Our pool hosts model boat demonstrations, and visitors keep asking for a boat that dives. We need a radio-controlled model submarine for our staff to run there, in front of and sometimes with children.

1. One boat a year. It is mid-priced: standard bought parts are welcome, show finish is not needed inside.
2. It must fit our carrying case: 680 mm long, 90 mm wide, 120 mm high. Mass at most 1.6 kg, ready to run.
3. It works down to 3 m in chlorinated fresh water at 10 to 30 °C.
4. It runs for at least one hour on a charge.
5. It floats with its sail clear of the water, sinks and rises while standing still, and hangs level when submerged.
6. It steers at low speed. The rim of its propeller must be guarded against fingers and lane ropes.
7. If the signal is lost, the battery runs low or water gets in, it must become buoyant within 30 s by itself.
8. It works with our four-channel 40 MHz FM transmitters. It charges from our nickel-metal hydride chargers, whose leads end in a 3.5 by 1.35 mm barrel plug.
9. Switching on and charging need no tools.
10. At the poolside, staff must be able to correct its weight by 25 g either way, and its pitch, with hand tools.
11. The maker is a small model workshop. Its bench lathe is short, and one boat a year can't carry the cost of moulds.

The designer's answer:

**What the pool asks of the boat**

A submerged boat must weigh what it displaces, so the mass limit is also a volume limit of 1.6 l. The pressure at 3 m is 1000 × 9.81 × 3 = 29 kPa, or 0.03 N/mm². Sinking at a standstill calls for changeable ballast. Four channels give throttle, ballast, rudder and planes, with none to spare.

**Choices that fix the layout**

| Question | Chosen | Rejected, and why |
|---|---|---|
| Hull | 63 × 2 mm PVC pipe, itself the dry hull | 75 mm pipe: the drives stand in a row, so the length stays, and 1.44 l × (75/63)² is about 2.0 kg. Wet shell round a 50 mm dry cylinder: 389 mm of it displaces 0.76 l, against 1.21 l for the 63 mm pipe |
| Depth | Piston tank | Planes alone: no dive at a standstill. Pump and bag: need a valve and a separate measure of the volume |
| Steering | Nozzle that swings round the propeller | Fixed guard ring with a rudder behind it: one more piece, hinged beyond the ring |
| Rods through the hull | Rubber bellows | Sliding seals: they rub and wear |
| Closing | Bayonet with O-ring | Screws: need a tool at every charge |

The boat is 600 mm long, 74 mm across the planes and 106.5 mm high. A flooded tail cone carries the fins. The dry equipment hangs on a rack from the bulkhead, and the tube slides off it.

**A pipe that holds 3 m of water**

A long tube buckles at about 2E/(1−ν²) × (t/D)³ = 2 × 3000/0.86 × (2/61)³ = 0.25 N/mm², eight times the load. Both ends are bored to 60 mm for the seals. The wall there is 1.5 mm; even a long tube that thin holds 0.10 N/mm². A 2 mm O-ring on a 56.6 mm groove root has 1.7 mm of room, a squeeze of 15 %. Three unevenly spaced lugs lock in a 45° twist, upright only. The tube is too long for the lathe, so its ends are bored on the mill, and the bayonet rings are turned separately and cemented in.

**Forty-two millilitres of ballast**

A 30 mm bore and 60 mm stroke give 707 × 60 = 42 ml. At 3 m the water pushes with 707 × 0.029 = 21 N; with the O-ring's friction I estimate 35 N. The gear motor gives 24 mN·m. Through 24:32 teeth and an M4 spindle at 21 % efficiency that is 2π × 32/0.7 × 0.21 = 60 N, say 57 N after gear losses. At 350 rpm the piston moves 350 × 24/32 × 0.7/60 = 3 mm/s, so a full stroke takes 20 s. The thread locks itself, so holding the piston takes no current. A fork stops the spindle from turning and carries a magnet to a Hall switch near each end.

**Propeller and shaft**

A 12 V can motor runs slowly on 7.2 V and drives a 30 mm propeller directly: 8 mN·m at 4,200 rpm, or 3.5 W. The 4 mm shaft runs in a sealed ball bearing and an acetal bush, with a lip seal behind the bearing. The nylon cone outgrows the shaft when soaked and warm, by an estimated 0.42 mm; the shaft has 0.6 mm of end float. An Oldham coupling with two 0.4 mm gaps takes that float and slight misalignment.

**Nozzle and planes**

An ideal ducted propeller at 3.5 W pushes (4 × 1000 × 0.000707 × 3.5²)^⅓ = 3.3 N. At 35° the side force is 1.9 N. Even at the nozzle's end, 12 mm from its pivots, that is 23 mN·m. The rod carries 23/8.2 = 2.8 N, plus 1.1 N of water pressure on the bellows. The servo then gives 3.9 × 8.2 = 32 mN·m, against a rated 50.

The planes are L-shaped, with their aft parts outside the nozzle. Their inner edges stand 22 mm from the centre line; the nozzle's corner swings to 21.4 mm. At 1 m/s the water pushes on their 1,350 mm² with about ½ × 1000 × 1² × 0.00135 = 0.67 N, 14.5 mm behind the hinge: 10 mN·m. Hard stops lie at 35° for the nozzle and 30° for the planes. The transmitter's throws must be set 3° shorter, so that the servos don't stall.

**Rack, weight and trim**

Three M3 rods carry spacers, plates and ribs. A nut on each rod locks against the bulkhead, so the clamp doesn't pass through plastic thread. At 0.15 N·m each front nut gives 0.15/(0.2 × 0.003) = 250 N. A steel bar on the lowest rod, 129 × 25 × 8 mm less its grooves, keeps the boat upright: 24,300 × 0.00785 = 191 g. Under the tank, a carrier slides 57 mm to set the pitch and takes from none to thirteen plates of 5.3 g. Seven are fitted, so staff can take off 37 g or add 32 g.

**Pieces and how they are made**

At one boat a year nothing has its own mould.

| Pieces | Material | Process, and what it asks |
|---|---|---|
| Hull tube | PVC | Sawn pipe, ends bored |
| Nose cap, bayonet rings, tank cylinder, guide fork, aerial bobbin | PVC | Turned or milled |
| Bulkhead, piston, tank cover, stern bush, coupling disc | Acetal | Turned; seats that must align are cut in one chucking |
| Tail cone with four fins, nozzle, planes, sail, servo cradle | PA12 | Powder printed; running holes sized afterwards |
| Gland, nipples, hubs, thrust collar, gears | Brass C360 | Turned; gears hobbed |
| Propeller blades, tiller | Brass C260 | Laser-cut, soldered |
| Stern tube | Brass C260 | Sawn, soldered |
| Shaft, pushrods, pivot screws | Stainless 316 | Ground, threaded, turned |
| Plane stock | Spring stainless 301 | Ground flats, drilled |
| Motor and gear plates | Aluminium 5052 | Laser-cut |
| Ribs, tray, receiver deck | Phenolic laminate | Routed; inside corners relieved for the cutter |
| Spacers | Aluminium 6063 | Sawn, faced |
| Keel weight, trim carrier and plates | Steel S235 | Sawn or laser-cut, zinc plated |
| Trim float, battery pad; probe wicks | Foam; felt | Laser-cut |
| Boat cradle | Foam | Cut from a block with a hot wire; the strap's recess with a knife |
| Control board | FR4 | Etched, soldered |

Bought are motors, servos, receiver, six-cell battery, switch, charging socket, bearings, seals, bellows, clevises, hose, magnet, connectors and fasteners.

**Wires and the safe state**

No wire leaves the hull or crosses a moving joint. Past the tank, the propeller motor's leads run to starboard and the servos' to port, laced to the spacers. The 0.6 m aerial winds on a bobbin at the front, then runs straight aft, low on the port side. Two leak probes have felt wicks on the tube's floor. The controller has its own regulator, which a servo fault doesn't reach.

**Building and servicing**

Gland, nipples and shaft go into the bulkhead first. The rods follow, then motor, servos, tank and board, bay by bay, and the front nuts close the stack. The battery slides in through the front rib. The cone is screwed on, then planes, propeller and nozzle. The tube slides over the rack and twists home; the nose goes on last. Taking the nose off uncovers the switch and charging socket. Drawing off the tube uncovers the trim.

On land the boat alone would roll nearly 30° and lean on its lower fin. So it stands in a foam cradle, 100 mm long and 74 mm wide, whose groove takes the lower half of the hull. The cradle fills the 3.5 mm under the hull and reaches no lower than the fin, so boat and cradle go into the case together. The groove only cups the hull, so a hook-and-loop strap holds the two together, sunk in a recess 1 mm deep round the foam. It comes off by hand before a run. Foam and strap weigh about 17 g and stay ashore.

**Check against the brief**

| Need | Verdict |
|---|---|
| 1 Yearly number, price | One boat without moulds; not costed |
| 2 Case | Met: 600 × 74 × 106.5 mm in 680 × 90 × 120 mm; 608 mm with the nozzle hard over |
| 2 Mass | Met by estimate: 1.4 kg of 1.6 kg; it displaces only 1.44 l |
| 3 Depth, water | Tube met by calculation; seals to be tested at 3 m, at 10 and 30 °C. A soak test must show that brass, 301 steel and rubber bear the chlorine |
| 4 One hour | 7.2 V × 2 Ah / 9 W = 1.6 h; to be tested |
| 5 Float, sink, level | Estimated 23 g light empty, 20 g heavy full; to be tested. Not yet level: see the weak spots below |
| 6 Steering, guard | Guard not met. With the nozzle straight, the ring covers the rim, 1 mm outside the blades. Hard over, its edge swings level with the blade tips and stands about 5 mm outside them, which a small finger may pass. Its ends are open. Before release the propeller needs a guard that keeps a child's finger and a lane rope off the blades at every nozzle angle. Its shape and the room for its bars have to be worked out, since the nozzle's corner passes the planes with only about 2 mm to spare; the thrust it costs is to be tested. Low-speed turning is also to be tested |
| 7 Buoyant in 30 s | To be tested: a full stroke takes 20 s, but the controller's program is still to be written, and 23 g of lift outweighs a leak of 23 ml at most; how much gets in before the tank is empty has to be worked out |
| 8 Transmitter, charger | Met: four-channel 40 MHz receiver, matching socket; range under water to be tested. The pool must confirm that its chargers suit six cells and give at most the socket's 1 A |
| 9 No tools | Met: the nose twists off |
| 10 Trim | Met with seven plates: −37 g, +32 g against 25 g either way, and 57 mm of slide. A thick-walled pipe would use up plates, so the keel bar must then be lightened until the boat balances on seven |

These weak spots remain, and the first three stay open against need 5:

- The centre of mass lies only about 4 mm under the centre of buoyancy, and I expect a list of about 2°. That is 1400 × 4 × tan 2° = 196 g·mm, so 10 g must be fitted 20 mm out on the high side.
- Piston, spindle and fork weigh about 23 g and move 30 mm forward from half full to full. That alone tips the bow down by 23 × 30/(1400 × 4), about 7°. A tank further aft, whose water balances them, has to be worked out.
- With 23 g of lift, only a narrow strip of the back stays dry. If the sail's foot gets wet, the tank must grow.
- Held by its tail alone, the bare rack droops an estimated 1.5 mm; the bayonet ring's cone lifts it into the bore.

The model doesn't yet have the finger-safe propeller guard; it still has only the open-ended nozzle round the blades.

design.py (build123d, millimetres) builds the pieces and their assembly, and ends with product, the parts list, where each made piece names the folder of its shop programs. Its other words: bodies: what moves as one, the first standing still; joins: how the copies of a body hold; joints: a tree, each at 0 in the pose drawn; holds_by: the pair that keeps a setting, or hand, or load; stops: copies that meet at the end of a range; loops: pins that close a linkage; couples: gears, screws, belts and cables; cables: drawn only; order: each copy with the way it comes from, and how far; show: about six seconds of the product at work; bends: pressed aside as the other moves; yearly: how many are made in a year; spec: the ratings, loads, sizes and flows of such a product; drives: what moves each axis; balances: it walks, flies, swims or balances. Part 1 of 4:

FILE: design.py
"""Radio-controlled pool submarine: pipe hull, steering nozzle, stern planes and a piston tank.

Stations (x) run from the stern to the bow. Offsets (y to port, z up) count from the hull's axis.
"""

import math
from collections import namedtuple

from build123d import *


# ---- Standard fasteners, by thread size
PITCH = {1.6: 0.35, 2: 0.4, 2.5: 0.45, 3: 0.5, 4: 0.7}
PAN_HEAD = {1.6: (3.2, 1.3), 2: (4, 1.6), 2.5: (5, 2.1)}
SUNK_HEAD, CLEARANCE_HOLE = {3: 6.72}, {2: 2.2, 2.5: 2.9, 3: 3.4, 4: 4.2}
SET_SCREW_KEY = {2: 0.9, 3: 1.5}
NUT = {"M2": (2, 4, 1.6), "M2.5": (2.5, 5, 2), "M3": (3, 5.5, 2.4), "M4 thin": (4, 7, 2), "M6 panel": (6, 8, 2), "M8 panel": (8, 10, 2)}
HEX_HEAD = (5.5, 2)  # M3: across flats, height

# ---- Hull
HULL_D, HULL_BORE, TUBE_L = 63, 59, 389  # PVC pipe 63 x 2
CONE_FACE, SEAM_GAP = 154, 1.3  # a dark seam ring is squeezed in each gap
TUBE_X = CONE_FACE + SEAM_GAP
NOSE_FACE = TUBE_X + TUBE_L + SEAM_GAP
SEAL_BORE, RING_SEAT = 60, 59.8  # the pipe's ends are bored: a land for the O-ring, then a shouldered seat for the bayonet ring
TUBE_LEAD_IN, TUBE_LEAD_ANGLE = 0.6, 15  # takes the O-rings in
NOSE_L, NOSE_ARC, NOSE_TIP = 55, 85, 6
NOSE_BORE, NOSE_BORE_DEPTH, NOSE_FLOOR_D, NOSE_FLOOR = 49, 20, 20, 40
PAD_D, PAD_T, PAD_SEAT, NOSE_NECK_D, NOSE_NECK_END = 42, 10, 26, 30, 36  # a foam pad on a shoulder in the nose presses the battery against its rib
EDGE = 0.3  # chamfer on turned edges

# ---- End plugs and bayonet, the same at bow and stern
SPIGOT_D, SPIGOT_L = SEAL_BORE - 0.2, 15
HULL_CORD, SEAM_CORD = 2, 1.5
GROOVE_D, GROOVE_AT, GROOVE_W = 56.6, 5.5, 2.8  # O-ring 56 x 2, squeezed 15%; the lugs are in their notches before it grips
NECK_D, LUG_ROOT_D, LUG_D, LUG_AT, PLUG_L = 53, 53.6, 56.4, 19, 22
LUG_ANGLES, LUG_HALF = (90, 200, 340), 14  # uneven, so that it locks upright only
TWIST, NOTCH_HALF, POCKET_END = 45, 13, 7.5  # the lugs enter 6 degrees either side of a notch's middle
RAMP_ARC, RAMP_H = 18, 0.6  # the ramps draw the plug in against its seam ring
BAYONET_CUTTER = 6
RING_D, RING_BORE, RING_L, RING_NOTCH_D, RING_DEPTH = RING_SEAT - 0.1, 54, 22, 56.7, 14
RING_CHAMFER, RING_CONE_D, RING_CONE_ANGLE = 1, 58.6, 20  # the cone at the inner end lifts the rack's ribs into the bore
RING_LAND = LUG_AT - SEAM_GAP - RING_DEPTH

# ---- Tail cone
CONE_TIP, CONE_ANGLE, CONE_BLEND, CONE_WALL = 30, 15, 170, 2.2
CONE_SOLID_TO = 68
SEAT_D, SEAT_L, SEAT_PLAY = 55, 12, 0.5  # the cone's seat on the bulkhead
VENTS = ((98, 3.5), (133, 5))  # station, diameter
CONE_SCREW_X, CONE_SCREW_ANGLES, CONE_SCREW_HEAD_R = 148, (110, -110), 31.1
PLANE_ROD_SLOT, RUDDER_ROD_SLOT = (68, 105, 6.4), (86, 119, 5.4)  # from, to, width; they also flood the cone

# ---- Fins: (station, span, corner radius); the four fixed ones are sintered in one with the cone
FIN_T, FIN_EDGE, FIN_BLEND = 5, 1.5, 1.2
FIN_SPAN, FIN_ARM, FIN_FRONT, PLANE_SPAN = 35, 22.5, 85, 37
PLANE_X, PLANE_Z, PLANE_ROOT = 55, -5.5, 13.4
HINGE_GAP = 0.8
UPRIGHT_FIN = ((FIN_FRONT, 19.5, 3), (55, FIN_SPAN, 40), (26, FIN_SPAN, 20), (8, 31, 3), (8, FIN_ARM, 2), (33, FIN_ARM, 4))
STABILISER = ((FIN_FRONT, 18.5, 4), (69, PLANE_SPAN, 16), (PLANE_X + FIN_T / 2 + HINGE_GAP, PLANE_SPAN, 2), (PLANE_X + FIN_T / 2 + HINGE_GAP, 22, 10), (64, 7, 2))
PLANE_TRAIL, PLANE_NOTCH_X, PLANE_NOTCH_Y = 19.5, 45.5, 22
STERN_PLANE = ((PLANE_X + FIN_T / 2, PLANE_ROOT, 1.6), (PLANE_X + FIN_T / 2, PLANE_SPAN, 2), (PLANE_TRAIL, PLANE_SPAN, 3),
               (PLANE_TRAIL, PLANE_NOTCH_Y, 2.5), (PLANE_NOTCH_X, PLANE_NOTCH_Y, 3), (PLANE_NOTCH_X, PLANE_ROOT, 2))
AXIS_H = FIN_SPAN  # the lower fin touches the floor
BOAT_CRADLE_X, BOAT_CRADLE_L, BOAT_CRADLE_W = 300, 100, 2 * PLANE_SPAN  # under the boat's centre of mass, and no wider than the planes
STRAP_RECESS_W, STRAP_RECESS = 12, 1  # sinks the cradle's strap into the foam

# ---- Sail: (trailing edge, leading edge, thickness)
SAIL_ROOT, SAIL_TOP, SAIL_H = (249, 296, 8), (262, 292, 6), 40
SAIL_WALL, SAIL_FOOT = 1.3, 30
SAIL_BLEND, SAIL_LIP = 2, 0.6  # the blend at the root ends in a lip, not a feather edge
SAIL_HOLES_X, SAIL_HOLE_Z, SAIL_HOLE_D = range(263, 285, 7), 37, 2

# ---- Nozzle
NOZZLE_X, NOZZLE_L, NOZZLE_D, NOZZLE_THROAT, NOZZLE_LIP = 13, 24, 36, 32, 0.6
NOZZLE_BOSS_D, NOZZLE_PLAY, NOZZLE_EYE = 6, 0.25, 1.65
PIVOT_D, PIVOT_L, PIVOT_HOLE, PIVOT_THREAD, PIVOT_THREAD_L = 2, 5.5, 2.1, 3, 7.5  # a screw in each upright fin ends in a plain pilot; its head sets the depth
PIVOT_HEAD_D, PIVOT_HEAD_H, PIVOT_SLOT, PIVOT_RELIEF_D, PIVOT_RELIEF_L = 4.5, 2.5, 1, 2.3, 1.1
PIVOT_BOSS_D, PIVOT_BOSS_TOP, PIVOT_HEAD_ROOM = 8, 33, 4.9
INSERT_D, INSERT_L, INSERT_HOLE_L = 4, 5.7, 6.7  # brass heat-set insert M3
PIVOT_SEAT_R = PIVOT_BOSS_TOP - PIVOT_HEAD_H

# ---- Linkage
RUDDER_RANGE, PLANE_RANGE, THROW_MARGIN = 35, 30, 3  # to the hard stops; the transmitter's throws end short of them
ARM, ARM_T, ARM_TIP_R, ARM_HOLE = 10, 1.5, 2, 1.7  # servo horns, tiller and nozzle horn: one to one
ROD_D, ROD_THREAD_L, ROD_Z = 2.5, 10, PLANE_Z - ARM
PLANE_ROD_Y, RUDDER_ROD_Y = -12.5, ARM
RUDDER_HORN_Z = NOZZLE_PLAY + ARM_T / 2 - FIN_ARM
JOGGLE_X, JOGGLE_ANGLE, JOGGLE_R = 93, 25, 5
CLEVIS_L, CLEVIS_W, CLEVIS_SLOT, CLEVIS_GRIP = 15, 5, 2, 5
ROD_START = CLEVIS_L - CLEVIS_GRIP  # from a clevis pin to the rod's end
STOCK_D, STOCK_L, STOCK_FLAT, TILLER_PLAY, PLANE_PLAY = 3, 60, 1.1, 0.05, 0.15
STOCK_BOSS_D, STOCK_BOSS_L, STOCK_BOSS_BORE = 6, 23, 3.1
STOCK_SHOULDER = -PLANE_ROD_Y - ARM_T / 2
TILLER_HUB_R, TINE_ROOT, TINE_L, TINE_W = 3, 4.4, 9.5, 2.8
PLANE_HOLE_DEPTH, PLANE_PIN_Y = 18, 17.5  # each plane has a D bore and a cross pin, which can be punched out at full throw
PLANE_PIN_D, PLANE_PIN_L, PLANE_PIN_WALL, PLANE_PIN_SLOT = 1.5, 12, 0.3, 0.2  # spring pin ISO 8752
WEB_T, WEB_AFT, WEB_FRONT, WEB_Y = FIN_T, 42, PLANE_X - TINE_ROOT - 0.9, PLANE_ROOT - 0.3  # the planes' root fairing, on which the tiller stops
STRAKE_T, STRAKE_AFT, STRAKE_FRONT = 3, 31, 41  # the nozzle's lip stops on these
STRAKE_Y = Vector(NOZZLE_L / 2 - NOZZLE_LIP, NOZZLE_D / 2 - NOZZLE_LIP).rotate(Axis.Z, -RUDDER_RANGE).Y - NOZZLE_LIP - 0.1
RUDDER_SERVO_X, PLANE_SERVO_X = 248, 267
SWAY = 0.8  # a rod moves aside as its levers swing: the nipples stand in the middle of that
ROD_EXITS = ((PLANE_ROD_Y, ROD_Z + SWAY), (RUDDER_ROD_Y - SWAY, ROD_Z))

# ---- Fittings in the bulkhead
BULKHEAD_AFT, BULKHEAD_FRONT = CONE_FACE - SEAT_L, CONE_FACE + PLUG_L
RECESS_D, RECESS_DEPTH = 28, 15
PRESS = 0.06  # interference of the knurled seats in plastic
FLANGE_T = 1.5
NIPPLE_SEAT, NIPPLE_SEAT_L, NIPPLE_BORE, NIPPLE_FLANGE, NIPPLE_TAIL, NIPPLE_TAIL_L = 7, 10, 5, 11, 6.4, 6
NIPPLE_BEAD, NIPPLE_BEAD_L, TIE_WIRE = 7, 2, 0.6  # the bellows' cuff is tied behind the bead
BARB_SEAT, BARB_SEAT_L, BARB_BORE, BARB_FLANGE = 5, 5.5, 2.2, 9
BARB_NECK, BARB_NECK_L, BARB_D, BARB_LAND, BARB_TIP, BARB_L = 3.6, 4, 4.4, 0.4, 2.9, 7.5  # the hose is tied behind the barb
INLET_D, INLET_L = 2, 3  # the narrowest place of the water's way: what gets in passes the rest
SMALL_CORD, GLAND_CORD = 1, 1.5
CORD_SQUEEZED, CORD_ROOM = 0.8, 1.4  # depth and width of an O-ring's room, in cords
CORD_LEAD_IN, CORD_LEAD_ANGLE = 0.35, 30  # in cords: the room's mouth is wider than the ring on its fitting
CORD_COLLAR, COLLAR_PLAY = 0.6, 0.2  # a collar under the flange, so many cords long, pushes the ring past the lead-in
BELLOWS_FOLDS, BELLOWS_PITCH, BELLOWS_D, BELLOWS_WAIST, BELLOWS_WALL, BELLOWS_NOSE_L, BELLOWS_GRIP = 6, 3, 9, 5, 0.5, 3.5, 0.2  # the folds give 12 each way, twice a rod's stroke
BELLOWS_L = NIPPLE_TAIL_L + BELLOWS_FOLDS * BELLOWS_PITCH + BELLOWS_NOSE_L

# ---- Shaft line
SHAFT_D, SHAFT_AFT, SHAFT_L, SHAFT_THREAD_L, FLAT_DEPTH, FLAT_L = 4, 10, 160, 12, 0.3, 4
SHAFT_PLAY = 0.01  # ground off the shaft (h6 on that size), which slides in by hand through its bearing and floats there
SHAFT_GROUND_D = SHAFT_D - SHAFT_PLAY
SHAFT_END_D, SHAFT_LEAD_ANGLE = 3, 15  # thread and flat of the aft end pass the seal's lip without touching it, and a ground cone opens it
STERN_TUBE_D, STERN_TUBE_BORE, STERN_TUBE_AFT = 6, 5, 39
GLAND_SEAT, GLAND_FLANGE, GLAND_NOSE, GLAND_NOSE_L, GLAND_BORE, GLAND_SOCKET, GLAND_SOCKET_L = 12, 17, 9, 6.5, 4.6, 6.1, 8
GLAND_FRONT = BULKHEAD_FRONT - RECESS_DEPTH
SHAFT_BEARING, BEARING_PRESS = (4, 9, 4), 0.01  # 684, stainless and sealed
LIP_SEAL_D, LIP_SEAL_W, LIP_SEAL_SEAT_L = 8, 3, 3.5  # the seal, the room behind it and the stern tube are packed with waterproof grease
BUSH_SEAT, BUSH_L, BUSH_BORE, BUSH_FLANGE = 6, 8, 4.1, 8.5
THRUST_WASHER, END_FLOAT = (3.2, 9, 0.8), 0.6  # the nylon cone outgrows the shaft by 0.42 when soaked and 15 K warmer
COLLAR_D, COLLAR_L = 10, 5
COLLAR_X = CONE_TIP - FLANGE_T - THRUST_WASHER[2] - END_FLOAT - COLLAR_L
PROP_D, PROP_BLADES, BLADE_T, BLADE_W, BLADE_ANGLE = 30, 3, 1, 12, 25
BLADE_ROOT_R, BLADE_ROOT_W, BLADE_SLOT = 2.8, 5, 1.1
PROP_HUB_D, PROP_HUB_L, PROP_TAIL_L, PROP_TAIL_D, PROP_HUB_FRONT, PROP_THREAD_L = 8, 15.5, 5.5, 2.4, 17.5, 10
COUPLING_D, HUB_L, HUB_NOSE_D, HUB_NOSE_L, HUB_SCREW_AT = 10, 11.5, 5.5, 0.5, 5
HUB_SLOT_W, HUB_SLOT_DEPTH, DISC_T, TONGUE_W, TONGUE_H, COUPLING_GAP = 3, 2.3, 2, 2.9, 2.2, 0.4  # the two gaps take the shaft's float
DISC_X = GLAND_FRONT + HUB_L + COUPLING_GAP + DISC_T / 2
MOTOR_HUB_X = DISC_X + DISC_T / 2 + COUPLING_GAP + HUB_L
MOTOR_D, MOTOR_L, MOTOR_CAP, MOTOR_TABS, MOTOR_TAB_R = 27.7, 37.8, 5.5, 5, 9.1  # size 385
MOTOR_SHAFT_D, MOTOR_SHAFT_L, MOTOR_BOSS_D, MOTOR_BOSS_H, MOTOR_SCREW_R = 2.3, 12, 10, 2, 8
MOTOR_HUB_BORE, MOTOR_WASHER = 2.35, (2.7, 6, 0.5)
FLOAT_D, FLOAT_T, FLOAT_UNDER, FLOAT_CORNER = 48, 10, 8, 3  # rigid closed-cell foam in the flooded cone levels the boat

# ---- Servos, micro 9 g
SERVO_L, SERVO_W, SERVO_EARS, SERVO_EAR_T, SERVO_HOLE_PITCH = 22.8, 12.2, 32.3, 2.5, 27.8
SERVO_UP, SERVO_DOWN, SERVO_AXIS, SERVO_BOSS_D, SERVO_BOSS_H, SERVO_GEAR_D = 6.8, 15.9, 6.1, 11.6, 4, 5.6
SPLINE_D, SPLINE_H, SPLINE_TEETH, HORN_CAP = 4.8, 3, 21, 1.2
SERVO_MID = SERVO_AXIS - SERVO_L / 2
SERVO_HOLES = (SERVO_MID - SERVO_HOLE_PITCH / 2, SERVO_MID + SERVO_HOLE_PITCH / 2)
SPLINE_TOP = SERVO_UP + SERVO_BOSS_H + SPLINE_H
HORN_LEVEL = SPLINE_TOP + HORN_CAP - ARM_T / 2
SERVO_LEAD_LEVEL = 4 - SERVO_DOWN
CRADLE_X, CRADLE_L, CRADLE_T, CRADLE_BAR, CRADLE_SLEEVE, CRADLE_PILOT, WINDOW_PLAY = 239, 19, 6, 3, 6.6, 1.5, 0.5

# ---- Rack
RIB_D, RIB_T, TANK_Z = 53.6, 2, 4
KEEL_ROD_Z = -22  # the third rod gives the rack depth: held by the tail alone, it droops 1.5
SIDE_RODS, KEEL_ROD = ((-23, TANK_Z), (23, TANK_Z)), (0, KEEL_ROD_Z)
RACK_RODS = (*SIDE_RODS, KEEL_ROD)
RACK_ROD_L, RACK_ROD_DEPTH, RACK_HOLE, SPACER_D = 356, 9, 3.2, 5
RACK_WASHER, SPRING_WASHER = (3.2, 6, 0.5), (3.6, 6.2, 0.8)  # ISO 7092 and DIN 127 B, as pressed flat
SHORT_SPACER = 12
MOTOR_PLATE_X = BULKHEAD_FRONT + SHORT_SPACER
MOTOR_X = MOTOR_PLATE_X + RIB_T
TANK_X, TANK_RIB_X = 285, 371
GEAR_PLATE_X = TANK_RIB_X + RIB_T + SHORT_SPACER
BATTERY_RIB_X, FRONT_RIB_X = 461, 516
ROD_NUT_X = BULKHEAD_FRONT + RACK_WASHER[2]  # a nut locks each rod against the bulkhead; the rack is clamped from this nut to the front one, not through the plastic thread
RACK_NUT_X = FRONT_RIB_X + RIB_T + RACK_WASHER[2] + SPRING_WASHER[2]
SPACER_BAYS = {"Bulkhead spacer": (ROD_NUT_X + NUT["M3"][2], MOTOR_PLATE_X), "Motor spacer": (MOTOR_X, CRADLE_X), "Servo spacer": (CRADLE_X + CRADLE_L, TANK_X),
               "Tank spacer": (TANK_X + RIB_T, TANK_RIB_X), "Short spacer": (TANK_RIB_X + RIB_T, GEAR_PLATE_X), "Board spacer": (GEAR_PLATE_X + RIB_T, BATTERY_RIB_X),
               "Deck spacer": (BATTERY_RIB_X + RIB_T, FRONT_RIB_X), "Keel spacer": (MOTOR_X, TANK_X)}
TRAY_TOP, TRAY_W, TRAY_BELLY_W, TRAY_TONGUE_W, TRAY_FRONT, SLOT_PLAY = -13.5, 36, 41, 28, 548, 0.2
TRAY_UNDER = TRAY_TOP - RIB_T
DECK_Z, DECK_W, TAB_W, SLOT_END = 4, 22, 16, 0.3  # a tab's corners reach this far into its slot's round ends
ROUTER_R = 1.1  # inside corners of routed sheet
LEAD_WAY_R, LEAD_WAY_W, LEAD_WAY_ANGLES = 23.3, 6, (45, 135)  # signal leads to port, power to starboard
LACING_X, LACING_D = (295, 360), 0.6
LEAD_GATE_W, LEAD_GATE_Z, PACK_GATE_W = 36, 8.5, 6
PACK_LEAD_Y, PACK_LEAD_Z = (PACK_GATE_W - LEAD_GATE_W) / 2, -3  # the leads leave the pack's aft end
KEEL_W, KEEL_H, KEEL_WAY = 25, 8, 29  # bright flat bar 25 x 8, clamped on the third rod in place of a spacer
KEEL_X = GEAR_PLATE_X + RIB_T
KEEL_L = FRONT_RIB_X - KEEL_X

# ---- Trim, under the tank and in reach with the tube off: the number of plates sets the mass, the carrier's place the pitch
TRIM_X, TRIM_R, TRIM_TOP, TRIM_PLAY, TRIM_CORNER = 329, 26.3, -10, 0.4, 1.5
CARRIER_T, CARRIER_BORE, CARRIER_STEM_W, CARRIER_WING_Z = 8, 5.1, 17, -18
TRIM_PLATES, TRIM_PLATE_T, TRIM_SLOT = 7, 1.5, 5.4  # 5.3 g each; the screws, threaded to the head, take from none to thirteen
TRIM_SCREWS, TRIM_SCREW_L, TRIM_CLAMP_L = ((-14, -14.5), (14, -14.5)), 25, 6
TRIM_STACK_X = TRIM_X - TRIM_PLATES * TRIM_PLATE_T

# ---- Piston tank, 42 ml
TANK_D, TANK_BORE, TANK_HEAD, TANK_SPIGOT, TANK_RIB_HOLE, STROKE = 34, 30, 6, 31.8, 31.9, 60
COVER_FLANGE_T, COVER_SPIGOT, COVER_SPIGOT_L, COVER_VENT_R, COVER_VENT_D = 2, 29.9, 2, 10.5, 3
TANK_L = TANK_RIB_X - COVER_FLANGE_T - TANK_X
HOSE_Y, HOSE_Z, TANK_PORT_Z, HOSE_D, HOSE_BORE, HOSE_BEND_X, HOSE_BEND_L, HOSE_TIE_GRIP = -8, 18.5, 11.5, 5, 3, 250, 22, 0.4
PISTON_D, PISTON_L, PISTON_GROOVE_D, PISTON_GROOVE_W, PISTON_GROOVE_AT, PISTON_CORD = 29.7, 13, 26.5, 2.65, 5, 2  # one greased O-ring 26 x 2, squeezed 12%
OVERRUN = 1.5  # from each Hall switch to the head or the cover
PISTON_X = TANK_X + TANK_HEAD + OVERRUN + STROKE / 2  # half full
SPINDLE_D, SPINDLE_PITCH, SPINDLE_L, SPINDLE_DEPTH = 4, 0.7, 101, 8
SPINDLE_END = PISTON_X + PISTON_L - SPINDLE_DEPTH + SPINDLE_L
MODULE, WHEEL_TEETH, PINION_TEETH, PRESSURE_ANGLE, BACKLASH, GEAR_W = 0.5, 32, 24, 20, 0.05, 4
GEAR_X = 375
TANK_MOTOR_Z = TANK_Z + MODULE * (WHEEL_TEETH + PINION_TEETH) / 2
WHEEL_BEARING, BEARING_FLANGE_D, BEARING_FLANGE_T, WHEEL_BOSS_D = (6, 10, 3), 11.2, 0.6, 7.2  # MF106
WHEEL_SEAT = WHEEL_BEARING[1] - BEARING_PRESS
COVER_SEAT, WHEEL_FLOAT = 10.02, 0.3  # the aft bearing floats, so that the rack's nuts can't clamp the wheel
PINION_HUB_D, PINION_HUB_L = 8, 4
TANK_MOTOR_D, TANK_CAN_D, TANK_GEARBOX_L, TANK_MOTOR_L, TANK_MOTOR_SCREW_R = 16, 15.5, 12, 38, 5.5  # gear motor 16 mm
TANK_SHAFT_D, TANK_SHAFT_FLAT, TANK_SHAFT_L, TANK_BOSS_D = 3, 1, 11.5, 5
FORK_T, FORK_H, FORK_REACH, FORK_SLOT, FORK_LEG_W, FORK_FOOT_Z = 5, 9, 25, 5.3, 6, -6
FORK_X = GEAR_PLATE_X + RIB_T + 4 + STROKE / 2
MAGNET_Y, MAGNET_D, MAGNET_H, MAGNET_SEAT = 9, 3, 2, 3.1  # bonded with its south pole down, toward the board: the Hall switches answer to that pole only
HALL_REACH = 2.7  # a Hall switch trips this far before the magnet stands over it

# ---- Electrics
BOARD_X, BOARD_L, BOARD_W, BOARD_T, BOARD_LIFT, BOARD_HOLE = 424, 72, 40, 1.6, 3, 2.2
BOARD_HOLES = [(x, y) for x in (-32.5, 32.5) for y in (-16.5, 16.5)]
BOARD_TOP = TRAY_TOP + BOARD_LIFT + BOARD_T
SOCKET_Y = -13.5
POWER_SOCKETS = {"motor": (400, 2), "switch": (438.5, 3)}  # JST VH: station, poles
TANK_SOCKET_X, SIGNAL_SOCKETS = 409.5, {"throttle": 417, "ballast": 424.5}  # JST XH
CORE_PITCH = 1.05  # of a flat servo lead
PROBE_SOCKET_X, BATTERY_SOCKET_X = 431, 448.5  # JST PH, and XT30: the battery's plug fits no other socket
VH_PITCH, VH_HOLE, VH_BASE, VH_TOP = 3.96, 1.7, 3.2, 16.5
XH_PITCH, XH_TOP, PH_PITCH, PH_TOP, SOCKET_FLOOR = 2.5, 9.8, 2, 8, 2
XH, PH = (XH_PITCH, 5.75, 7, XH_TOP), (PH_PITCH, 4.5, 6, PH_TOP)  # pitch, the socket's width and height, the plug's top
XT_PITCH, XT_HOLE, XT_SIZE, XT_DEPTH, XT_WALL, XT_TOP = 5, 1.8, (5.2, 10.2, 10.7), 6, 0.6, 17.2
VH_PIN, PLUG_GRIP = 1.1, 0.04
PROBE_PITCH, PROBE_PIN, PROBE_PIN_L, PROBE_TAIL_L = 2.54, 0.64, 4, 2.5
WICK_W, WICK_L, WICK_SLIT = 6, 8, 0.5  # felt on a probe's pins lies on the tube's floor, and gives way to the bayonet ring as the rack slides in
STERN_PROBE_ANGLE, BOW_PROBE_X, BOW_PROBE_Y = 14, 499, -3  # beside the keel spacer, and under the keel weight
PROBE_GROOVE_X, PROBE_WAY, PROBE_LEAD_R = 490, (-13.6, -19), 21.5  # the bow probe's leads leave the keel by a cross groove
AERIAL_D, AERIAL_WAY, AERIAL_HOLE = 1, (23, -6), 3  # 0.6 m of wire: a loading coil beside the receiver, then straight aft, low on the port side, as far as the servos' bay
SLEEVE_BORE, SLEEVE_L = 1.5, 6  # silicone tube keeps the aerial off the gear plate's metal
COIL_AT, COIL_X, COIL_TURNS, COIL_PITCH = (16.6, 13.6), 513.5, 12.75, 2
BOBBIN_D, BOBBIN_L, BOBBIN_FLANGE, BOBBIN_SPIGOT, BOBBIN_SEAT = 8, 30.5, 9.5, 5, 5.1
CELL_D, CELL_PITCH, CELL_L, BATTERY_WINDOW = 14.8, 14.5, 50.5, (45, 17.6, 8)  # the largest AA cells, with the pack's sleeve
BATTERY_X, BATTERY_Z = BATTERY_RIB_X + RIB_T, TRAY_TOP + CELL_D / 2
STRAP_X, STRAP_W, STRAP_T = 531, 10, 0.8
RECEIVER_X, RECEIVER_SIZE, TAPE_T = 474, (28, 22, 11), 1
RECEIVER_Z = DECK_Z + RIB_T + TAPE_T + RECEIVER_SIZE[2] / 2
SERVO_PLUG, SERVO_PLUG_DEPTH, CHANNELS_Y = (14, 2.54, 7.6), 6, (-4.8, -1.6, 1.6, 4.8)
SWITCH_Z, SWITCH_BUSH_D, SWITCH_BUSH_L, SWITCH_CASE, SWITCH_PIVOT, SWITCH_TILT = 19.5, 6, 9, (13.2, 7.9, 9.7), 6.9, 12.5
SWITCH_TAGS, SWITCH_TAG_L = {"charge": -4.7, "battery": 0, "run": 4.7}, 4.2
JACK_Y, JACK_Z, JACK_D, JACK_L, JACK_FLATS, JACK_FLANGE = -15, 13, 8, 12, 7.3, (10.2, 1.5)  # charging socket for a 3.5 x 1.35 barrel plug
JACK_MOUTH, JACK_PIN, JACK_DEPTH, JACK_TAG, JACK_TAG_PITCH = 3.9, 1.3, 9, (1.6, 0.3, 5), 2.6

UP, DOWN = (Align.CENTER, Align.CENTER, Align.MIN), (Align.CENTER, Align.CENTER, Align.MAX)
FROM_X = (Align.MIN, Align.CENTER, Align.CENTER)


# ======== Sketches and outlines that several pieces share

def polar(radius, angle):
    return radius * math.cos(math.radians(angle)), radius * math.sin(math.radians(angle))


def stepped(z, *steps, bore=False, edge=EDGE):
    """(radius, z) corners of a stepped shaft or bore from its (diameter, length) steps, with the outer edges chamfered."""
    away, points = (1 if bore else -1), []
    for k, (d, length) in enumerate(steps):
        ends = []
        for other in (k - 1, k + 1):
            rise = (steps[other][0] - d) / 2 * away if 0 <= other < len(steps) else 2 * edge
            ends.append(min(edge, rise / 2) if rise > 0 else 0)
        start = [(d / 2 + away * ends[0], z), (d / 2, z + ends[0])] if ends[0] else [(d / 2, z)]
        z += length
        points += start + ([(d / 2, z - ends[1]), (d / 2 + away * ends[1], z)] if ends[1] else [(d / 2, z)])
    return points


def half_section(outside, inside=None):
    """The half section of a turned piece, on Plane.XZ. A point with a third number is reached by a convex arc of that radius."""
    inside = inside or [(0, outside[0][1]), (0, outside[-1][1])]
    points = [*outside, *reversed(inside), outside[0][:2]]
    with BuildSketch(Plane.XZ) as section:
        with BuildLine():
            for a, b in zip(points, points[1:]):
                if len(b) == 3:
                    RadiusArc(a[:2], b[:2], -b[2])
                elif math.dist(a[:2], b) > 1e-6:
                    Line(a[:2], b)
        make_face()
    return section.sketch


def groove_section(root_d, z, width):
    with BuildSketch(Plane.XZ) as section:
        with Locations((root_d / 2, z)):
            Rectangle(5, width, align=Align.MIN)
    return section.sketch


def rounded_outline(corners):
    """A polygon of (x, y, radius) corners."""
    with BuildSketch() as outline:
        Polygon(*[c[:2] for c in corners], align=None)
        for x, y, radius in corners:
            if radius:
                fillet(outline.vertices().sort_by_distance((x, y, 0))[0], radius)
    return outline.sketch


def cutter_sweeps(radius, spans):
    """What the bayonet cutter clears along arcs of that radius, each (from, to) in degrees."""
    with BuildSketch() as cleared:
        for start, end in spans:
            with BuildLine(mode=Mode.PRIVATE) as path:
                CenterArc((0, 0), radius, start, end - start)
            SlotArc(path.edge(), BAYONET_CUTTER)
    return cleared.sketch


def gear_outline(teeth):
    """Involute spur teeth, the first on +x."""
    pitch_r, pressure = MODULE * teeth / 2, math.radians(PRESSURE_ANGLE)
    base_r, root_r, tip_r = pitch_r * math.cos(pressure), pitch_r - 1.25 * MODULE, pitch_r + MODULE

    def flank(radius, middle, side):
        roll = math.acos(min(base_r / radius, 1))
        half = (math.pi * MODULE / 2 - BACKLASH) / (2 * pitch_r) + math.tan(pressure) - pressure - math.tan(roll) + roll
        return polar(radius, middle + side * math.degrees(half))

    with BuildSketch() as outline:
        with BuildLine():
            for middle in (360 * k / teeth for k in range(teeth)):
                for side in (-1, 1):
                    Line(flank(root_r, middle, side), flank(base_r, middle, side))
                    ThreePointArc(*[flank(r, middle, side) for r in (base_r, pitch_r, tip_r)])
                Line(flank(tip_r, middle, -1), flank(tip_r, middle, 1))
                Line(flank(root_r, middle, 1), flank(root_r, middle + 360 / teeth, -1))
        make_face()
    return outline.sketch


def arm_outline(hub_r, eye=ARM_HOLE):
    """A lever from its hub at the origin to its eye on +x."""
    lean = math.degrees(math.acos((hub_r - ARM_TIP_R) / ARM))
    (hx, hy), (tx, ty) = polar(hub_r, lean), polar(ARM_TIP_R, lean)
    with BuildSketch() as outline:
        with BuildLine():
            ThreePointArc((hx, hy), (-hub_r, 0), (hx, -hy))
            Line((hx, -hy), (ARM + tx, -ty))
            ThreePointArc((ARM + tx, -ty), (ARM + ARM_TIP_R, 0), (ARM + tx, ty))
            Line((ARM + tx, ty), (hx, hy))
        make_face()
        with Locations((ARM, 0)):
            Circle(eye / 2, mode=Mode.SUBTRACT)
    return outline.sketch


Room = namedtuple("Room", "d depth mouth lead collar")


def cord_room(seat_d, cord):
    """The counterbore that holds an O-ring round a pressed fitting: its mouth and the length of its lead-in, and the length of the fitting's collar."""
    d, lead_in = seat_d + 2 * CORD_SQUEEZED * cord, CORD_LEAD_IN * cord
    return Room(d, (CORD_COLLAR + CORD_ROOM) * cord, d + 2 * lead_in, lead_in / math.tan(math.radians(CORD_LEAD_ANGLE)), CORD_COLLAR * cord)


def cord_level(room):
    """How far under the face the O-ring lies."""
    return (room.collar + room.depth) / 2


def pressed_shank(seat_d, length, room):
    """(radius, z) corners of a fitting's knurled seat and its collar, up to the flange at z = 0."""
    seat_r, collar_r = (seat_d + PRESS) / 2, (room.d - COLLAR_PLAY) / 2
    return [(seat_r - EDGE, -length), (seat_r, EDGE - length), (seat_r, -room.collar), (collar_r, -room.collar), (collar_r, 0)]


# ======== Hull

TUBE_LEAD_L = TUBE_LEAD_IN / math.tan(math.radians(TUBE_LEAD_ANGLE))
TUBE_END = [(SEAL_BORE / 2 + TUBE_LEAD_IN, 0), (SEAL_BORE / 2, TUBE_LEAD_L), (SEAL_BORE / 2, RING_DEPTH),
            (RING_SEAT / 2, RING_DEPTH), (RING_SEAT / 2, RING_DEPTH + RING_L), (HULL_BORE / 2, RING_DEPTH + RING_L)]
TUBE_INSIDE = [*TUBE_END, *[(r, TUBE_L - z) for r, z in reversed(TUBE_END)]]
PLUG_STEPS = ((SPIGOT_D, SPIGOT_L), (LUG_D, PLUG_L - SPIGOT_L))
LUG_GAPS = [(a + LUG_HALF, b - LUG_HALF) for a, b in zip(LUG_ANGLES, (*LUG_ANGLES[1:], LUG_ANGLES[0] + 360))]
LUG_CUT_R, RING_CUT_R = (LUG_ROOT_D + BAYONET_CUTTER) / 2, (RING_NOTCH_D - BAYONET_CUTTER) / 2
RING_NOTCHES = [(a - TWIST - NOTCH_HALF, a - TWIST + NOTCH_HALF) for a in LUG_ANGLES]
RING_POCKETS = [(a - TWIST - NOTCH_HALF, a + POCKET_END) for a in LUG_ANGLES]
RAMP_STARTS = [end for _, end in RING_NOTCHES]
RAMP_SLOPE = math.degrees(RAMP_H / math.radians(RAMP_ARC) / ((RING_BORE + RING_NOTCH_D) / 4))
RING_CONE_AT = RING_L - (RING_CONE_D - RING_BORE) / 2 / math.tan(math.radians(RING_CONE_ANGLE))
RING_OUTSIDE = stepped(0, (RING_D, RING_L), edge=0.1)
RING_INSIDE = [(RING_BORE / 2 + RING_CHAMFER, 0), (RING_BORE / 2, RING_CHAMFER), (RING_BORE / 2, RING_CONE_AT), (RING_CONE_D / 2, RING_L)]


def make_hull_tube():
    with BuildPart() as tube:
        revolve(half_section([(HULL_D / 2, 0), (HULL_D / 2, TUBE_L)], TUBE_INSIDE), Axis.Z)
    return tube.part


def make_bayonet_ring():
    with BuildPart() as ring:
        revolve(half_section(RING_OUTSIDE, RING_INSIDE), Axis.Z)
        extrude(cutter_sweeps(RING_CUT_R, RING_NOTCHES), RING_L, dir=(0, 0, 1), mode=Mode.SUBTRACT)
        extrude(Pos(Z=RING_LAND) * cutter_sweeps(RING_CUT_R, RING_POCKETS), RING_L, dir=(0, 0, 1), mode=Mode.SUBTRACT)
        for start, pocket in zip(RAMP_STARTS, RING_POCKETS):
            with BuildPart(mode=Mode.SUBTRACT):
                extrude(cutter_sweeps(RING_CUT_R, [pocket]), RING_L, dir=(0, 0, 1))
                split(bisect_by=Plane(Rot(Z=start + RAMP_ARC / 2) * Pos(Z=RING_LAND - RAMP_H / 2) * Rot(X=RAMP_SLOPE)))
    return ring.part


def ogive():
    """From the nose's round tip to its shoulder: an arc that meets the tube at a slight angle."""
    tip, shoulder = Vector(0, NOSE_TIP - NOSE_L), Vector(HULL_D / 2, 0)
    apart, reach = (shoulder - tip).length, NOSE_ARC - NOSE_TIP
    turn = math.degrees(math.acos((apart**2 + reach**2 - NOSE_ARC**2) / (2 * apart * reach)))
    joint = tip - (shoulder - tip).normalized().rotate(Axis.Z, turn) * NOSE_TIP
    return [(0, -NOSE_L), (joint.X, joint.Y, NOSE_TIP), (HULL_D / 2, 0, NOSE_ARC)]


NOSE_PLUG = [(SPIGOT_D / 2, 0), *stepped(0, *PLUG_STEPS, edge=0.5)[2:]]
NOSE_INSIDE = [(0, -NOSE_FLOOR), (NOSE_FLOOR_D / 2, -NOSE_FLOOR), (NOSE_NECK_D / 2, -NOSE_NECK_END), (NOSE_NECK_D / 2, -PAD_SEAT), (PAD_D / 2, -PAD_SEAT),
               (NOSE_BORE / 2, -NOSE_BORE_DEPTH), *stepped(0, (NOSE_BORE, PLUG_L), bore=True)[2:]]


def make_nose_cap():
    with BuildPart() as nose:
        revolve(half_section([*ogive(), *NOSE_PLUG], NOSE_INSIDE), Axis.Z)
        revolve(groove_section(GROOVE_D, GROOVE_AT, GROOVE_W), Axis.Z, mode=Mode.SUBTRACT)
        revolve(groove_section(NECK_D, SPIGOT_L, LUG_AT - SPIGOT_L), Axis.Z, mode=Mode.SUBTRACT)
        extrude(Pos(Z=LUG_AT - 1) * cutter_sweeps(LUG_CUT_R, LUG_GAPS), PLUG_L, dir=(0, 0, 1), mode=Mode.SUBTRACT)
    return nose.part


def make_boat_cradle():
    """Seen from the bow: a block on the floor, grooved for the lower half of the hull."""
    with BuildPart() as cradle:
        with BuildSketch():
            Rectangle(BOAT_CRADLE_W, AXIS_H, align=(Align.CENTER, Align.MAX))
            Circle(HULL_D / 2, mode=Mode.SUBTRACT)
        extrude(amount=BOAT_CRADLE_L)
        with BuildSketch(Plane.XY.offset((BOAT_CRADLE_L - STRAP_RECESS_W) / 2)):  # recess for the strap, down both sides and underneath
            Rectangle(BOAT_CRADLE_W, AXIS_H, align=(Align.CENTER, Align.MAX))
            Rectangle(BOAT_CRADLE_W - 2 * STRAP_RECESS, AXIS_H - STRAP_RECESS, align=(Align.CENTER, Align.MAX), mode=Mode.SUBTRACT)
        extrude(amount=STRAP_RECESS_W, mode=Mode.SUBTRACT)
    return cradle.part


def make_cradle_strap():
    """Over the hull and under the cradle, in the cradle's recess."""
    side, under = BOAT_CRADLE_W / 2 - STRAP_RECESS, STRAP_RECESS - AXIS_H
    touch_x, touch_y = polar(HULL_D / 2, math.degrees(math.acos(HULL_D / 2 / side)))
    with BuildPart() as strap:
        with BuildSketch(mode=Mode.PRIVATE) as bundle:
            Circle(HULL_D / 2)
            Polygon((-touch_x, touch_y), (-side, 0), (-side, under), (side, under), (side, 0), (touch_x, touch_y), align=None)
        with BuildSketch():
            offset(bundle.sketch, STRAP_T)
            add(bundle.sketch, mode=Mode.SUBTRACT)
        extrude(amount=STRAP_W)
    return strap.part


def make_battery_pad():
    with BuildPart() as pad:
        Cylinder(PAD_D / 2, PAD_T, align=UP)
    return pad.part


GLAND_ROOM, NIPPLE_ROOM, BARB_ROOM = cord_room(GLAND_SEAT, GLAND_CORD), cord_room(NIPPLE_SEAT, SMALL_CORD), cord_room(BARB_SEAT, SMALL_CORD)
BULKHEAD_OUTSIDE = stepped(-SEAT_L, (SEAT_D, SEAT_L), *PLUG_STEPS, edge=0.5)
BULKHEAD_INSIDE = [(GLAND_ROOM.mouth / 2, -SEAT_L), (GLAND_ROOM.d / 2, GLAND_ROOM.lead - SEAT_L),
                   *stepped(-SEAT_L, GLAND_ROOM[:2], (GLAND_SEAT, SEAT_L + PLUG_L - RECESS_DEPTH - GLAND_ROOM.depth), (RECESS_D, RECESS_DEPTH), bore=True)[2:]]
RACK_THREAD_L, CONE_THREAD_L = RACK_ROD_DEPTH + 2, 8.5
BARB_HOLE_L, NIPPLE_HOLE_L = BARB_SEAT_L + 1, NIPPLE_SEAT_L + 1


def radial(angle):
    """The way out from the hull's axis, at an angle from the top toward port: (y, z)."""
    return polar(1, 90 - angle)


def make_bulkhead():
    with BuildPart() as bulkhead:
        revolve(half_section(BULKHEAD_OUTSIDE, BULKHEAD_INSIDE), Axis.Z)
        revolve(groove_section(GROOVE_D, GROOVE_AT, GROOVE_W), Axis.Z, mode=Mode.SUBTRACT)
        revolve(groove_section(NECK_D, SPIGOT_L, LUG_AT - SPIGOT_L), Axis.Z, mode=Mode.SUBTRACT)
        extrude(Pos(Z=LUG_AT - 1) * cutter_sweeps(LUG_CUT_R, LUG_GAPS), PLUG_L, dir=(0, 0, 1), mode=Mode.SUBTRACT)
        with Locations(*[(y, z, PLUG_L) for y, z in RACK_RODS]):
            Hole(3 / 2, RACK_THREAD_L)
        with Locations((HOSE_Y, HOSE_Z, PLUG_L)):
            Hole(BARB_SEAT / 2, BARB_HOLE_L)
            CounterSinkHole(BARB_ROOM.d / 2, BARB_ROOM.mouth / 2, BARB_ROOM.depth, 2 * CORD_LEAD_ANGLE)
            Hole(HOSE_BORE / 2, SEAT_L + PLUG_L - INLET_L)
            Hole(INLET_D / 2)
        with Locations(*[Plane((y, z, -SEAT_L), z_dir=(0, 0, -1)) for y, z in ROD_EXITS]):
            Hole(NIPPLE_SEAT / 2, NIPPLE_HOLE_L)
            CounterSinkHole(NIPPLE_ROOM.d / 2, NIPPLE_ROOM.mouth / 2, NIPPLE_ROOM.depth, 2 * CORD_LEAD_ANGLE)
            Hole(NIPPLE_BORE / 2)
        for y, z in map(radial, CONE_SCREW_ANGLES):
            with Locations(Plane((y * SEAT_D / 2, z * SEAT_D / 2, CONE_SCREW_X - CONE_FACE), z_dir=(y, z, 0))):
                Hole(3 / 2, CONE_THREAD_L)
    return bulkhead.part


def sail_section(z, trail, lead, thick):
    """A streamlined section: an elliptic nose, and two arcs to a round trailing edge."""
    widest, tail_r = lead - 0.3 * (lead - trail), thick / 8
    with BuildSketch(Plane.XY.offset(z)) as section:
        with BuildLine():
            EllipticalCenterArc((widest, 0), lead - widest, thick / 2, start_angle=-90, arc_size=180)
            TangentArc((widest, thick / 2), (trail + tail_r, tail_r), tangent=(-1, 0))
            ThreePointArc((trail + tail_r, tail_r), (trail + tail_r / 6, 0), (trail + tail_r, -tail_r))
            TangentArc((widest, -thick / 2), (trail + tail_r, -tail_r), tangent=(-1, 0))
        make_face()
    return section.sketch


def make_sail():
    top, lip, spread = HULL_D / 2 + SAIL_H, HULL_D / 2 + SAIL_LIP, SAIL_BLEND + 0.2
    foot = (SAIL_ROOT[0] - spread, SAIL_ROOT[1] + spread, SAIL_ROOT[2] + 2 * spread)
    hollow = [(trail + 6 * SAIL_WALL, lead - 1.5 * SAIL_WALL, thick - 2 * SAIL_WALL) for trail, lead, thick in (SAIL_ROOT, SAIL_TOP)]
    with BuildPart() as sail:
        loft([sail_section(SAIL_FOOT, *SAIL_ROOT), sail_section(top, *SAIL_TOP)], ruled=True)
        fillet(sail.faces().sort_by(Axis.Z)[-1].edges(), 0.6)
        extrude(sail_section(SAIL_FOOT, *foot), lip - SAIL_FOOT)
        fillet(sail.faces().filter_by(Plane.XY).filter_by_position(Axis.Z, lip - 0.1, lip + 0.1)[0].inner_wires()[0].edges(), SAIL_BLEND)
        loft([sail_section(SAIL_FOOT, *hollow[0]), sail_section(top - 2 * SAIL_WALL, *hollow[1])], ruled=True, mode=Mode.SUBTRACT)
        with Locations(Plane.YZ):
            Cylinder(HULL_D / 2, 2 * foot[1] + 2, rotation=(0, 0, -90), mode=Mode.SUBTRACT)  # saddle on the tube
        with Locations(*[Plane((x, 0, SAIL_HOLE_Z), z_dir=(0, 1, 0)) for x in SAIL_HOLES_X]):
            Hole(SAIL_HOLE_D / 2, SAIL_ROOT[2])  # flood holes
        with Locations((SAIL_HOLES_X[-1], 0, top)):
            Hole(SAIL_HOLE_D / 2, 4 * SAIL_WALL)  # air hole
    return sail.part


# ======== Tail

def cone_line(start, inset=0):
    """(radius, station) along the cone, or inset under its skin: a straight taper that blends into the tube."""
    run, rise = polar(CONE_BLEND - inset, 90 - CONE_ANGLE)
    knee_r, knee_x = HULL_D / 2 - CONE_BLEND + rise, CONE_FACE - run
    return [(knee_r - (knee_x - start) * math.tan(math.radians(CONE_ANGLE)), start), (knee_r, knee_x), (HULL_D / 2 - inset, CONE_FACE, CONE_BLEND - inset)]


def fin_blank(corners):
    with BuildPart() as fin:
        extrude(rounded_outline(corners), FIN_T / 2, both=True)
        fillet(fin.edges().filter_by(Plane.XY), FIN_EDGE)
    return fin.part


def fin_pair(corners):
    """Two opposite fins, as one plate through the cone."""
    return fin_blank([*corners, *[(x, -span, radius) for x, span, radius in reversed(corners)]])


def stock_hole(play):
    """A D hole for the stock, its flat toward -x."""
    with BuildSketch() as hole:
        Circle((STOCK_D + play) / 2)
        with Locations((-STOCK_FLAT - play / 2, 0)):
            Rectangle(2 * STOCK_D, 2 * STOCK_D, align=(Align.MIN, Align.CENTER), mode=Mode.INTERSECT)
    return hole.sketch


PLANE_PLACES = [Plane((0, 0, PLANE_Z), x_dir=(1, 0, 0), z_dir=(0, 0, way)).location for way in (1, -1)]
PIVOT_PLANES = [Plane((NOZZLE_X, 0, way * PIVOT_SEAT_R), x_dir=(1, 0, 0), z_dir=(0, 0, way)) for way in (1, -1)]
CONE_TUBE_BORE = STERN_TUBE_D + 0.5


def make_tail_cone():
    to_stations = Plane((0, 0, 0), x_dir=(0, 1, 0), z_dir=(1, 0, 0))
    with BuildPart() as cone:
        revolve(to_stations * half_section(cone_line(CONE_TIP)), Axis.X)
        for plane, corners in ((Plane.XZ, UPRIGHT_FIN), (Plane.XY.offset(PLANE_Z), STABILISER)):
            add(plane * fin_pair(corners))
            fillet(cone.edges(Select.NEW), FIN_BLEND)
        for plane in PIVOT_PLANES:
            with Locations(plane.offset(PIVOT_HEAD_H)):
                Cylinder(PIVOT_BOSS_D / 2, PIVOT_BOSS_TOP - FIN_ARM, align=DOWN)
                CounterBoreHole(CLEARANCE_HOLE[PIVOT_THREAD] / 2, PIVOT_HEAD_ROOM / 2, PIVOT_HEAD_H, PIVOT_BOSS_TOP - FIN_ARM)
                Hole(INSERT_D / 2, PIVOT_HEAD_H + INSERT_HOLE_L)
        with Locations(Plane((PLANE_X, 0, PLANE_Z), z_dir=(0, 1, 0))):
            Cylinder(STOCK_BOSS_D / 2, STOCK_BOSS_L)
            Hole(STOCK_BOSS_BORE / 2, STOCK_BOSS_L)
        with BuildSketch(Plane.XY.offset(PLANE_Z)):  # root fairing
            Polygon((WEB_AFT, 0), (PLANE_NOTCH_X, -WEB_Y), (WEB_FRONT, -WEB_Y), (WEB_FRONT, WEB_Y), (PLANE_NOTCH_X, WEB_Y), align=None)
        extrude(amount=WEB_T / 2, both=True)
        with BuildSketch():  # strakes
            with Locations((STRAKE_AFT, 0)):
                RectangleRounded(STRAKE_FRONT - STRAKE_AFT, 2 * STRAKE_Y, 1, align=(Align.MIN, Align.CENTER))
        extrude(amount=STRAKE_T / 2, both=True)
        revolve(to_stations * half_section(cone_line(CONE_SOLID_TO, CONE_WALL)), Axis.X, mode=Mode.SUBTRACT)
        revolve(to_stations * half_section(stepped(BULKHEAD_AFT, (HULL_D - CONE_WALL, SEAT_L), edge=0), stepped(BULKHEAD_AFT, (SEAT_D + SEAT_PLAY, SEAT_L), bore=True, edge=0.5)), Axis.X)
        with Locations(Plane((CONE_TIP, 0, 0), z_dir=(1, 0, 0))):
            Cylinder(BUSH_SEAT / 2, CONE_SOLID_TO, align=UP, mode=Mode.SUBTRACT)
            with Locations((0, 0, BUSH_L + 0.5)):
                Cylinder(CONE_TUBE_BORE / 2, CONE_SOLID_TO, align=UP, mode=Mode.SUBTRACT)
        for x, d in VENTS:
            with Locations((x, 0, 0)):
                Cylinder(d / 2, HULL_D, align=UP, mode=Mode.SUBTRACT)
        for (start, end, width), (y, _) in zip((PLANE_ROD_SLOT, RUDDER_ROD_SLOT), ROD_EXITS):
            with BuildSketch(Plane.XY.offset(ROD_Z + 2 * SWAY + 0.6 * CLEVIS_W)):
                with Locations(((start + end) / 2, y)):
                    SlotOverall(end - start, width)
            extrude(amount=-HULL_D / 2, mode=Mode.SUBTRACT)
        for y, z in map(radial, CONE_SCREW_ANGLES):
            with Locations(Plane((CONE_SCREW_X, y * CONE_SCREW_HEAD_R, z * CONE_SCREW_HEAD_R), z_dir=(0, y, z))):
                CounterSinkHole(CLEARANCE_HOLE[3] / 2, SUNK_HEAD[3] / 2, SEAT_L / 2, 90)
    return cone.part


def make_stern_plane():
    with BuildPart() as plane:
        add(fin_blank(STERN_PLANE))
        extrude(Plane((PLANE_X, PLANE_ROOT, 0), x_dir=(1, 0, 0), z_dir=(0, 1, 0)) * stock_hole(PLANE_PLAY), PLANE_HOLE_DEPTH, mode=Mode.SUBTRACT)
        with Locations(Plane((PLANE_X, PLANE_PIN_Y, 0), z_dir=(1, 0, 0))):
            Hole(PLANE_PIN_D / 2)
    return plane.part


PIVOT_OUTSIDE = stepped(-PIVOT_THREAD_L - PIVOT_L, (PIVOT_D, PIVOT_L), (PIVOT_THREAD, PIVOT_THREAD_L), (PIVOT_HEAD_D, PIVOT_HEAD_H), edge=0.25)


def make_pivot_screw():
    with BuildPart() as screw:
        revolve(half_section(PIVOT_OUTSIDE), Axis.Z)
        revolve(groove_section(PIVOT_RELIEF_D, -PIVOT_RELIEF_L, PIVOT_RELIEF_L), Axis.Z, mode=Mode.SUBTRACT)
        with Locations((0, 0, PIVOT_HEAD_H)):
            Box(2 * PIVOT_HEAD_D, PIVOT_SLOT, PIVOT_SLOT, align=DOWN, mode=Mode.SUBTRACT)
    return screw.part


def make_nozzle():
    half, lip_r, outer_r = NOZZLE_L / 2 - NOZZLE_LIP, NOZZLE_D / 2 - 2 * NOZZLE_LIP, NOZZLE_D / 2
    with BuildPart() as nozzle:
        with BuildSketch():
            with BuildLine():
                Line((-half, outer_r), (half, outer_r))
                ThreePointArc((half, outer_r), (NOZZLE_L / 2, outer_r - NOZZLE_LIP), (half, lip_r))
                ThreePointArc((half, lip_r), (0, NOZZLE_THROAT / 2), (-half, lip_r))
                ThreePointArc((-half, lip_r), (-NOZZLE_L / 2, outer_r - NOZZLE_LIP), (-half, outer_r))
            make_face()
        revolve(axis=Axis.X)
        with Locations(*[Plane((0, 0, way * lip_r), z_dir=(0, 0, way)) for way in (1, -1)]):
            Cylinder(NOZZLE_BOSS_D / 2, FIN_ARM - NOZZLE_PLAY - lip_r, align=UP)
        extrude(Pos(Z=RUDDER_HORN_Z) * Rot(Z=90) * arm_outline(NOZZLE_BOSS_D / 2, NOZZLE_EYE), ARM_T / 2, both=True)  # horn
        Hole(PIVOT_HOLE / 2, FIN_ARM)
    return nozzle.part

# ======== Linkage

def make_plane_stock():
    with BuildPart() as stock:
        revolve(half_section(stepped(-STOCK_L / 2, (STOCK_D, STOCK_L), edge=0.2)), Axis.Z)
        for way in (1, -1):
            with Locations((-STOCK_FLAT - STOCK_D / 2, 0, way * (STOCK_SHOULDER + STOCK_L / 4))):
                Box(STOCK_D, STOCK_D, STOCK_L / 2, mode=Mode.SUBTRACT)
            with Locations(Plane((0, 0, way * PLANE_PIN_Y), z_dir=(1, 0, 0))):
                Hole(PLANE_PIN_D / 2)
    return stock.part


def plain_tube(bore, d, length):
    with BuildPart() as tube:
        Cylinder(d / 2, length, align=UP)
        Hole(bore / 2)
    return tube.part


def make_tiller():
    inner, outer = WEB_T / 2, WEB_T / 2 + TINE_W
    corners = ((-TINE_ROOT, inner, 0.5), (-TINE_L, inner, 0.5), (-TINE_L, outer, 2), (-TINE_ROOT, outer, 3), (-0.5, TILLER_HUB_R - 0.3, 0))
    tine = [(Vector(x, y).rotate(Axis.Z, -PLANE_RANGE - 0.5), radius) for x, y, radius in corners]
    with BuildPart() as tiller:
        with BuildSketch():
            add(arm_outline(TILLER_HUB_R), rotation=-90)
            # A fork astride the root fairing: its tines are the planes' stops.
            add(rounded_outline([(p.X, way * p.Y, radius) for way in (1, -1) for p, radius in tine[::-way]]))
        extrude(amount=ARM_T)
        extrude(stock_hole(TILLER_PLAY), ARM_T, mode=Mode.SUBTRACT)
    return tiller.part


PLANE_ROD_L = PLANE_SERVO_X - PLANE_X - 2 * ROD_START
JOGGLE_RISE = ROD_Z - RUDDER_HORN_Z
JOGGLE_AT = JOGGLE_X - NOZZLE_X - ROD_START
RUDDER_ROD_PATH = [(0, 0, 0), (JOGGLE_AT, 0, 0), (JOGGLE_AT + JOGGLE_RISE / math.tan(math.radians(JOGGLE_ANGLE)), 0, JOGGLE_RISE),
                   (RUDDER_SERVO_X - NOZZLE_X - 2 * ROD_START, 0, JOGGLE_RISE)]


def make_plane_rod():
    with BuildPart() as rod:
        with BuildSketch(Plane.YZ):
            Circle(ROD_D / 2)
        extrude(amount=PLANE_ROD_L)
    return rod.part


def make_rudder_rod():
    with BuildPart() as rod:
        with BuildLine():
            FilletPolyline(*RUDDER_ROD_PATH, radius=JOGGLE_R)
        with BuildSketch(Plane.YZ):
            Circle(ROD_D / 2)
        sweep()
    return rod.part


NIPPLE_OUTSIDE = [*pressed_shank(NIPPLE_SEAT, NIPPLE_SEAT_L, NIPPLE_ROOM), *stepped(0, (NIPPLE_FLANGE, FLANGE_T), (NIPPLE_BEAD, NIPPLE_TAIL_L))]
NIPPLE_NECK_L = NIPPLE_TAIL_L - NIPPLE_BEAD_L
BARB_OUTSIDE = [*pressed_shank(BARB_SEAT, BARB_SEAT_L, BARB_ROOM), *stepped(0, (BARB_FLANGE, FLANGE_T), (BARB_D, BARB_L))[:-2],
                (BARB_D / 2, FLANGE_T + BARB_NECK_L + BARB_LAND), (BARB_TIP / 2, FLANGE_T + BARB_L)]


def bored(outside, bore):
    with BuildPart() as piece:
        revolve(half_section(outside), Axis.Z)
        Hole(bore / 2)
    return piece.part


def make_rod_nipple():
    with BuildPart() as nipple:
        add(bored(NIPPLE_OUTSIDE, NIPPLE_BORE))
        revolve(groove_section(NIPPLE_TAIL, FLANGE_T, NIPPLE_NECK_L), Axis.Z, mode=Mode.SUBTRACT)
    return nipple.part


def make_hose_nipple():
    with BuildPart() as nipple:
        add(bored(BARB_OUTSIDE, BARB_BORE))
        revolve(groove_section(BARB_NECK, FLANGE_T, BARB_NECK_L), Axis.Z, mode=Mode.SUBTRACT)
    return nipple.part


def make_servo_cradle():
    shelf_z, wall_y = ROD_Z + HORN_LEVEL, PLANE_ROD_Y + HORN_LEVEL
    rudder, plane, window = RUDDER_SERVO_X - CRADLE_X, PLANE_SERVO_X - CRADLE_X, (SERVO_W + WINDOW_PLAY, SERVO_L + WINDOW_PLAY)
    wall_from, wall_to = CRADLE_L - 1, plane + CRADLE_BAR
    with BuildPart() as cradle:
        with BuildSketch(Plane.XY.offset(shelf_z)):  # shelf: the rudder servo hangs in it upside down, and slides out to the rear
            with Locations((CRADLE_L, 0)):
                Rectangle(CRADLE_L - rudder + CRADLE_BAR - 0.5, 2 * SIDE_RODS[1][0], align=(Align.MAX, Align.CENTER))
            with Locations((rudder, SERVO_MID)):
                Rectangle(*window, mode=Mode.SUBTRACT)
            with Locations(*[(rudder, y) for y in SERVO_HOLES]):
                Circle(CRADLE_PILOT / 2, mode=Mode.SUBTRACT)
        extrude(amount=CRADLE_T)
        with BuildSketch(Plane.XZ.offset(-wall_y)):  # wall: the plane servo lies in it on its side, and slides out to the front
            with Locations(((wall_from + wall_to) / 2, PLANE_Z - SERVO_MID)):
                RectangleRounded(wall_to - wall_from, SERVO_HOLE_PITCH + 2 * CRADLE_BAR, CRADLE_BAR - 1)
            with Locations((plane, PLANE_Z - SERVO_MID)):
                Rectangle(*window, mode=Mode.SUBTRACT)
            with Locations(*[(plane, PLANE_Z - z) for z in SERVO_HOLES]):
                Circle(CRADLE_PILOT / 2, mode=Mode.SUBTRACT)
        extrude(amount=-CRADLE_T)
        with BuildSketch(Plane.YZ.offset(wall_from)):  # gusset
            Polygon((wall_y, -2 * CRADLE_T), (3 * CRADLE_T, shelf_z), (3 * CRADLE_T, shelf_z + CRADLE_T), (wall_y, 2 * CRADLE_T), align=None)
        extrude(amount=CRADLE_BAR)
        with Locations(*[Plane((0, y, z), z_dir=(1, 0, 0)) for y, z in SIDE_RODS]):
            Cylinder(CRADLE_SLEEVE / 2, CRADLE_L, align=UP)
            Cylinder(CLEARANCE_HOLE[3] / 2, CRADLE_L, align=UP, mode=Mode.SUBTRACT)
    return cradle.part


# ======== Shaft line

GLAND_L = GLAND_FRONT - BULKHEAD_AFT
GLAND_AFT = -FLANGE_T - GLAND_NOSE_L
GLAND_OUTSIDE = [*stepped(GLAND_AFT, (GLAND_NOSE, GLAND_NOSE_L), (GLAND_FLANGE, FLANGE_T)), *[(r, -z) for r, z in reversed(pressed_shank(GLAND_SEAT, GLAND_L, GLAND_ROOM))]]
GLAND_SEAL_AT = GLAND_L - SHAFT_BEARING[2] - LIP_SEAL_SEAT_L
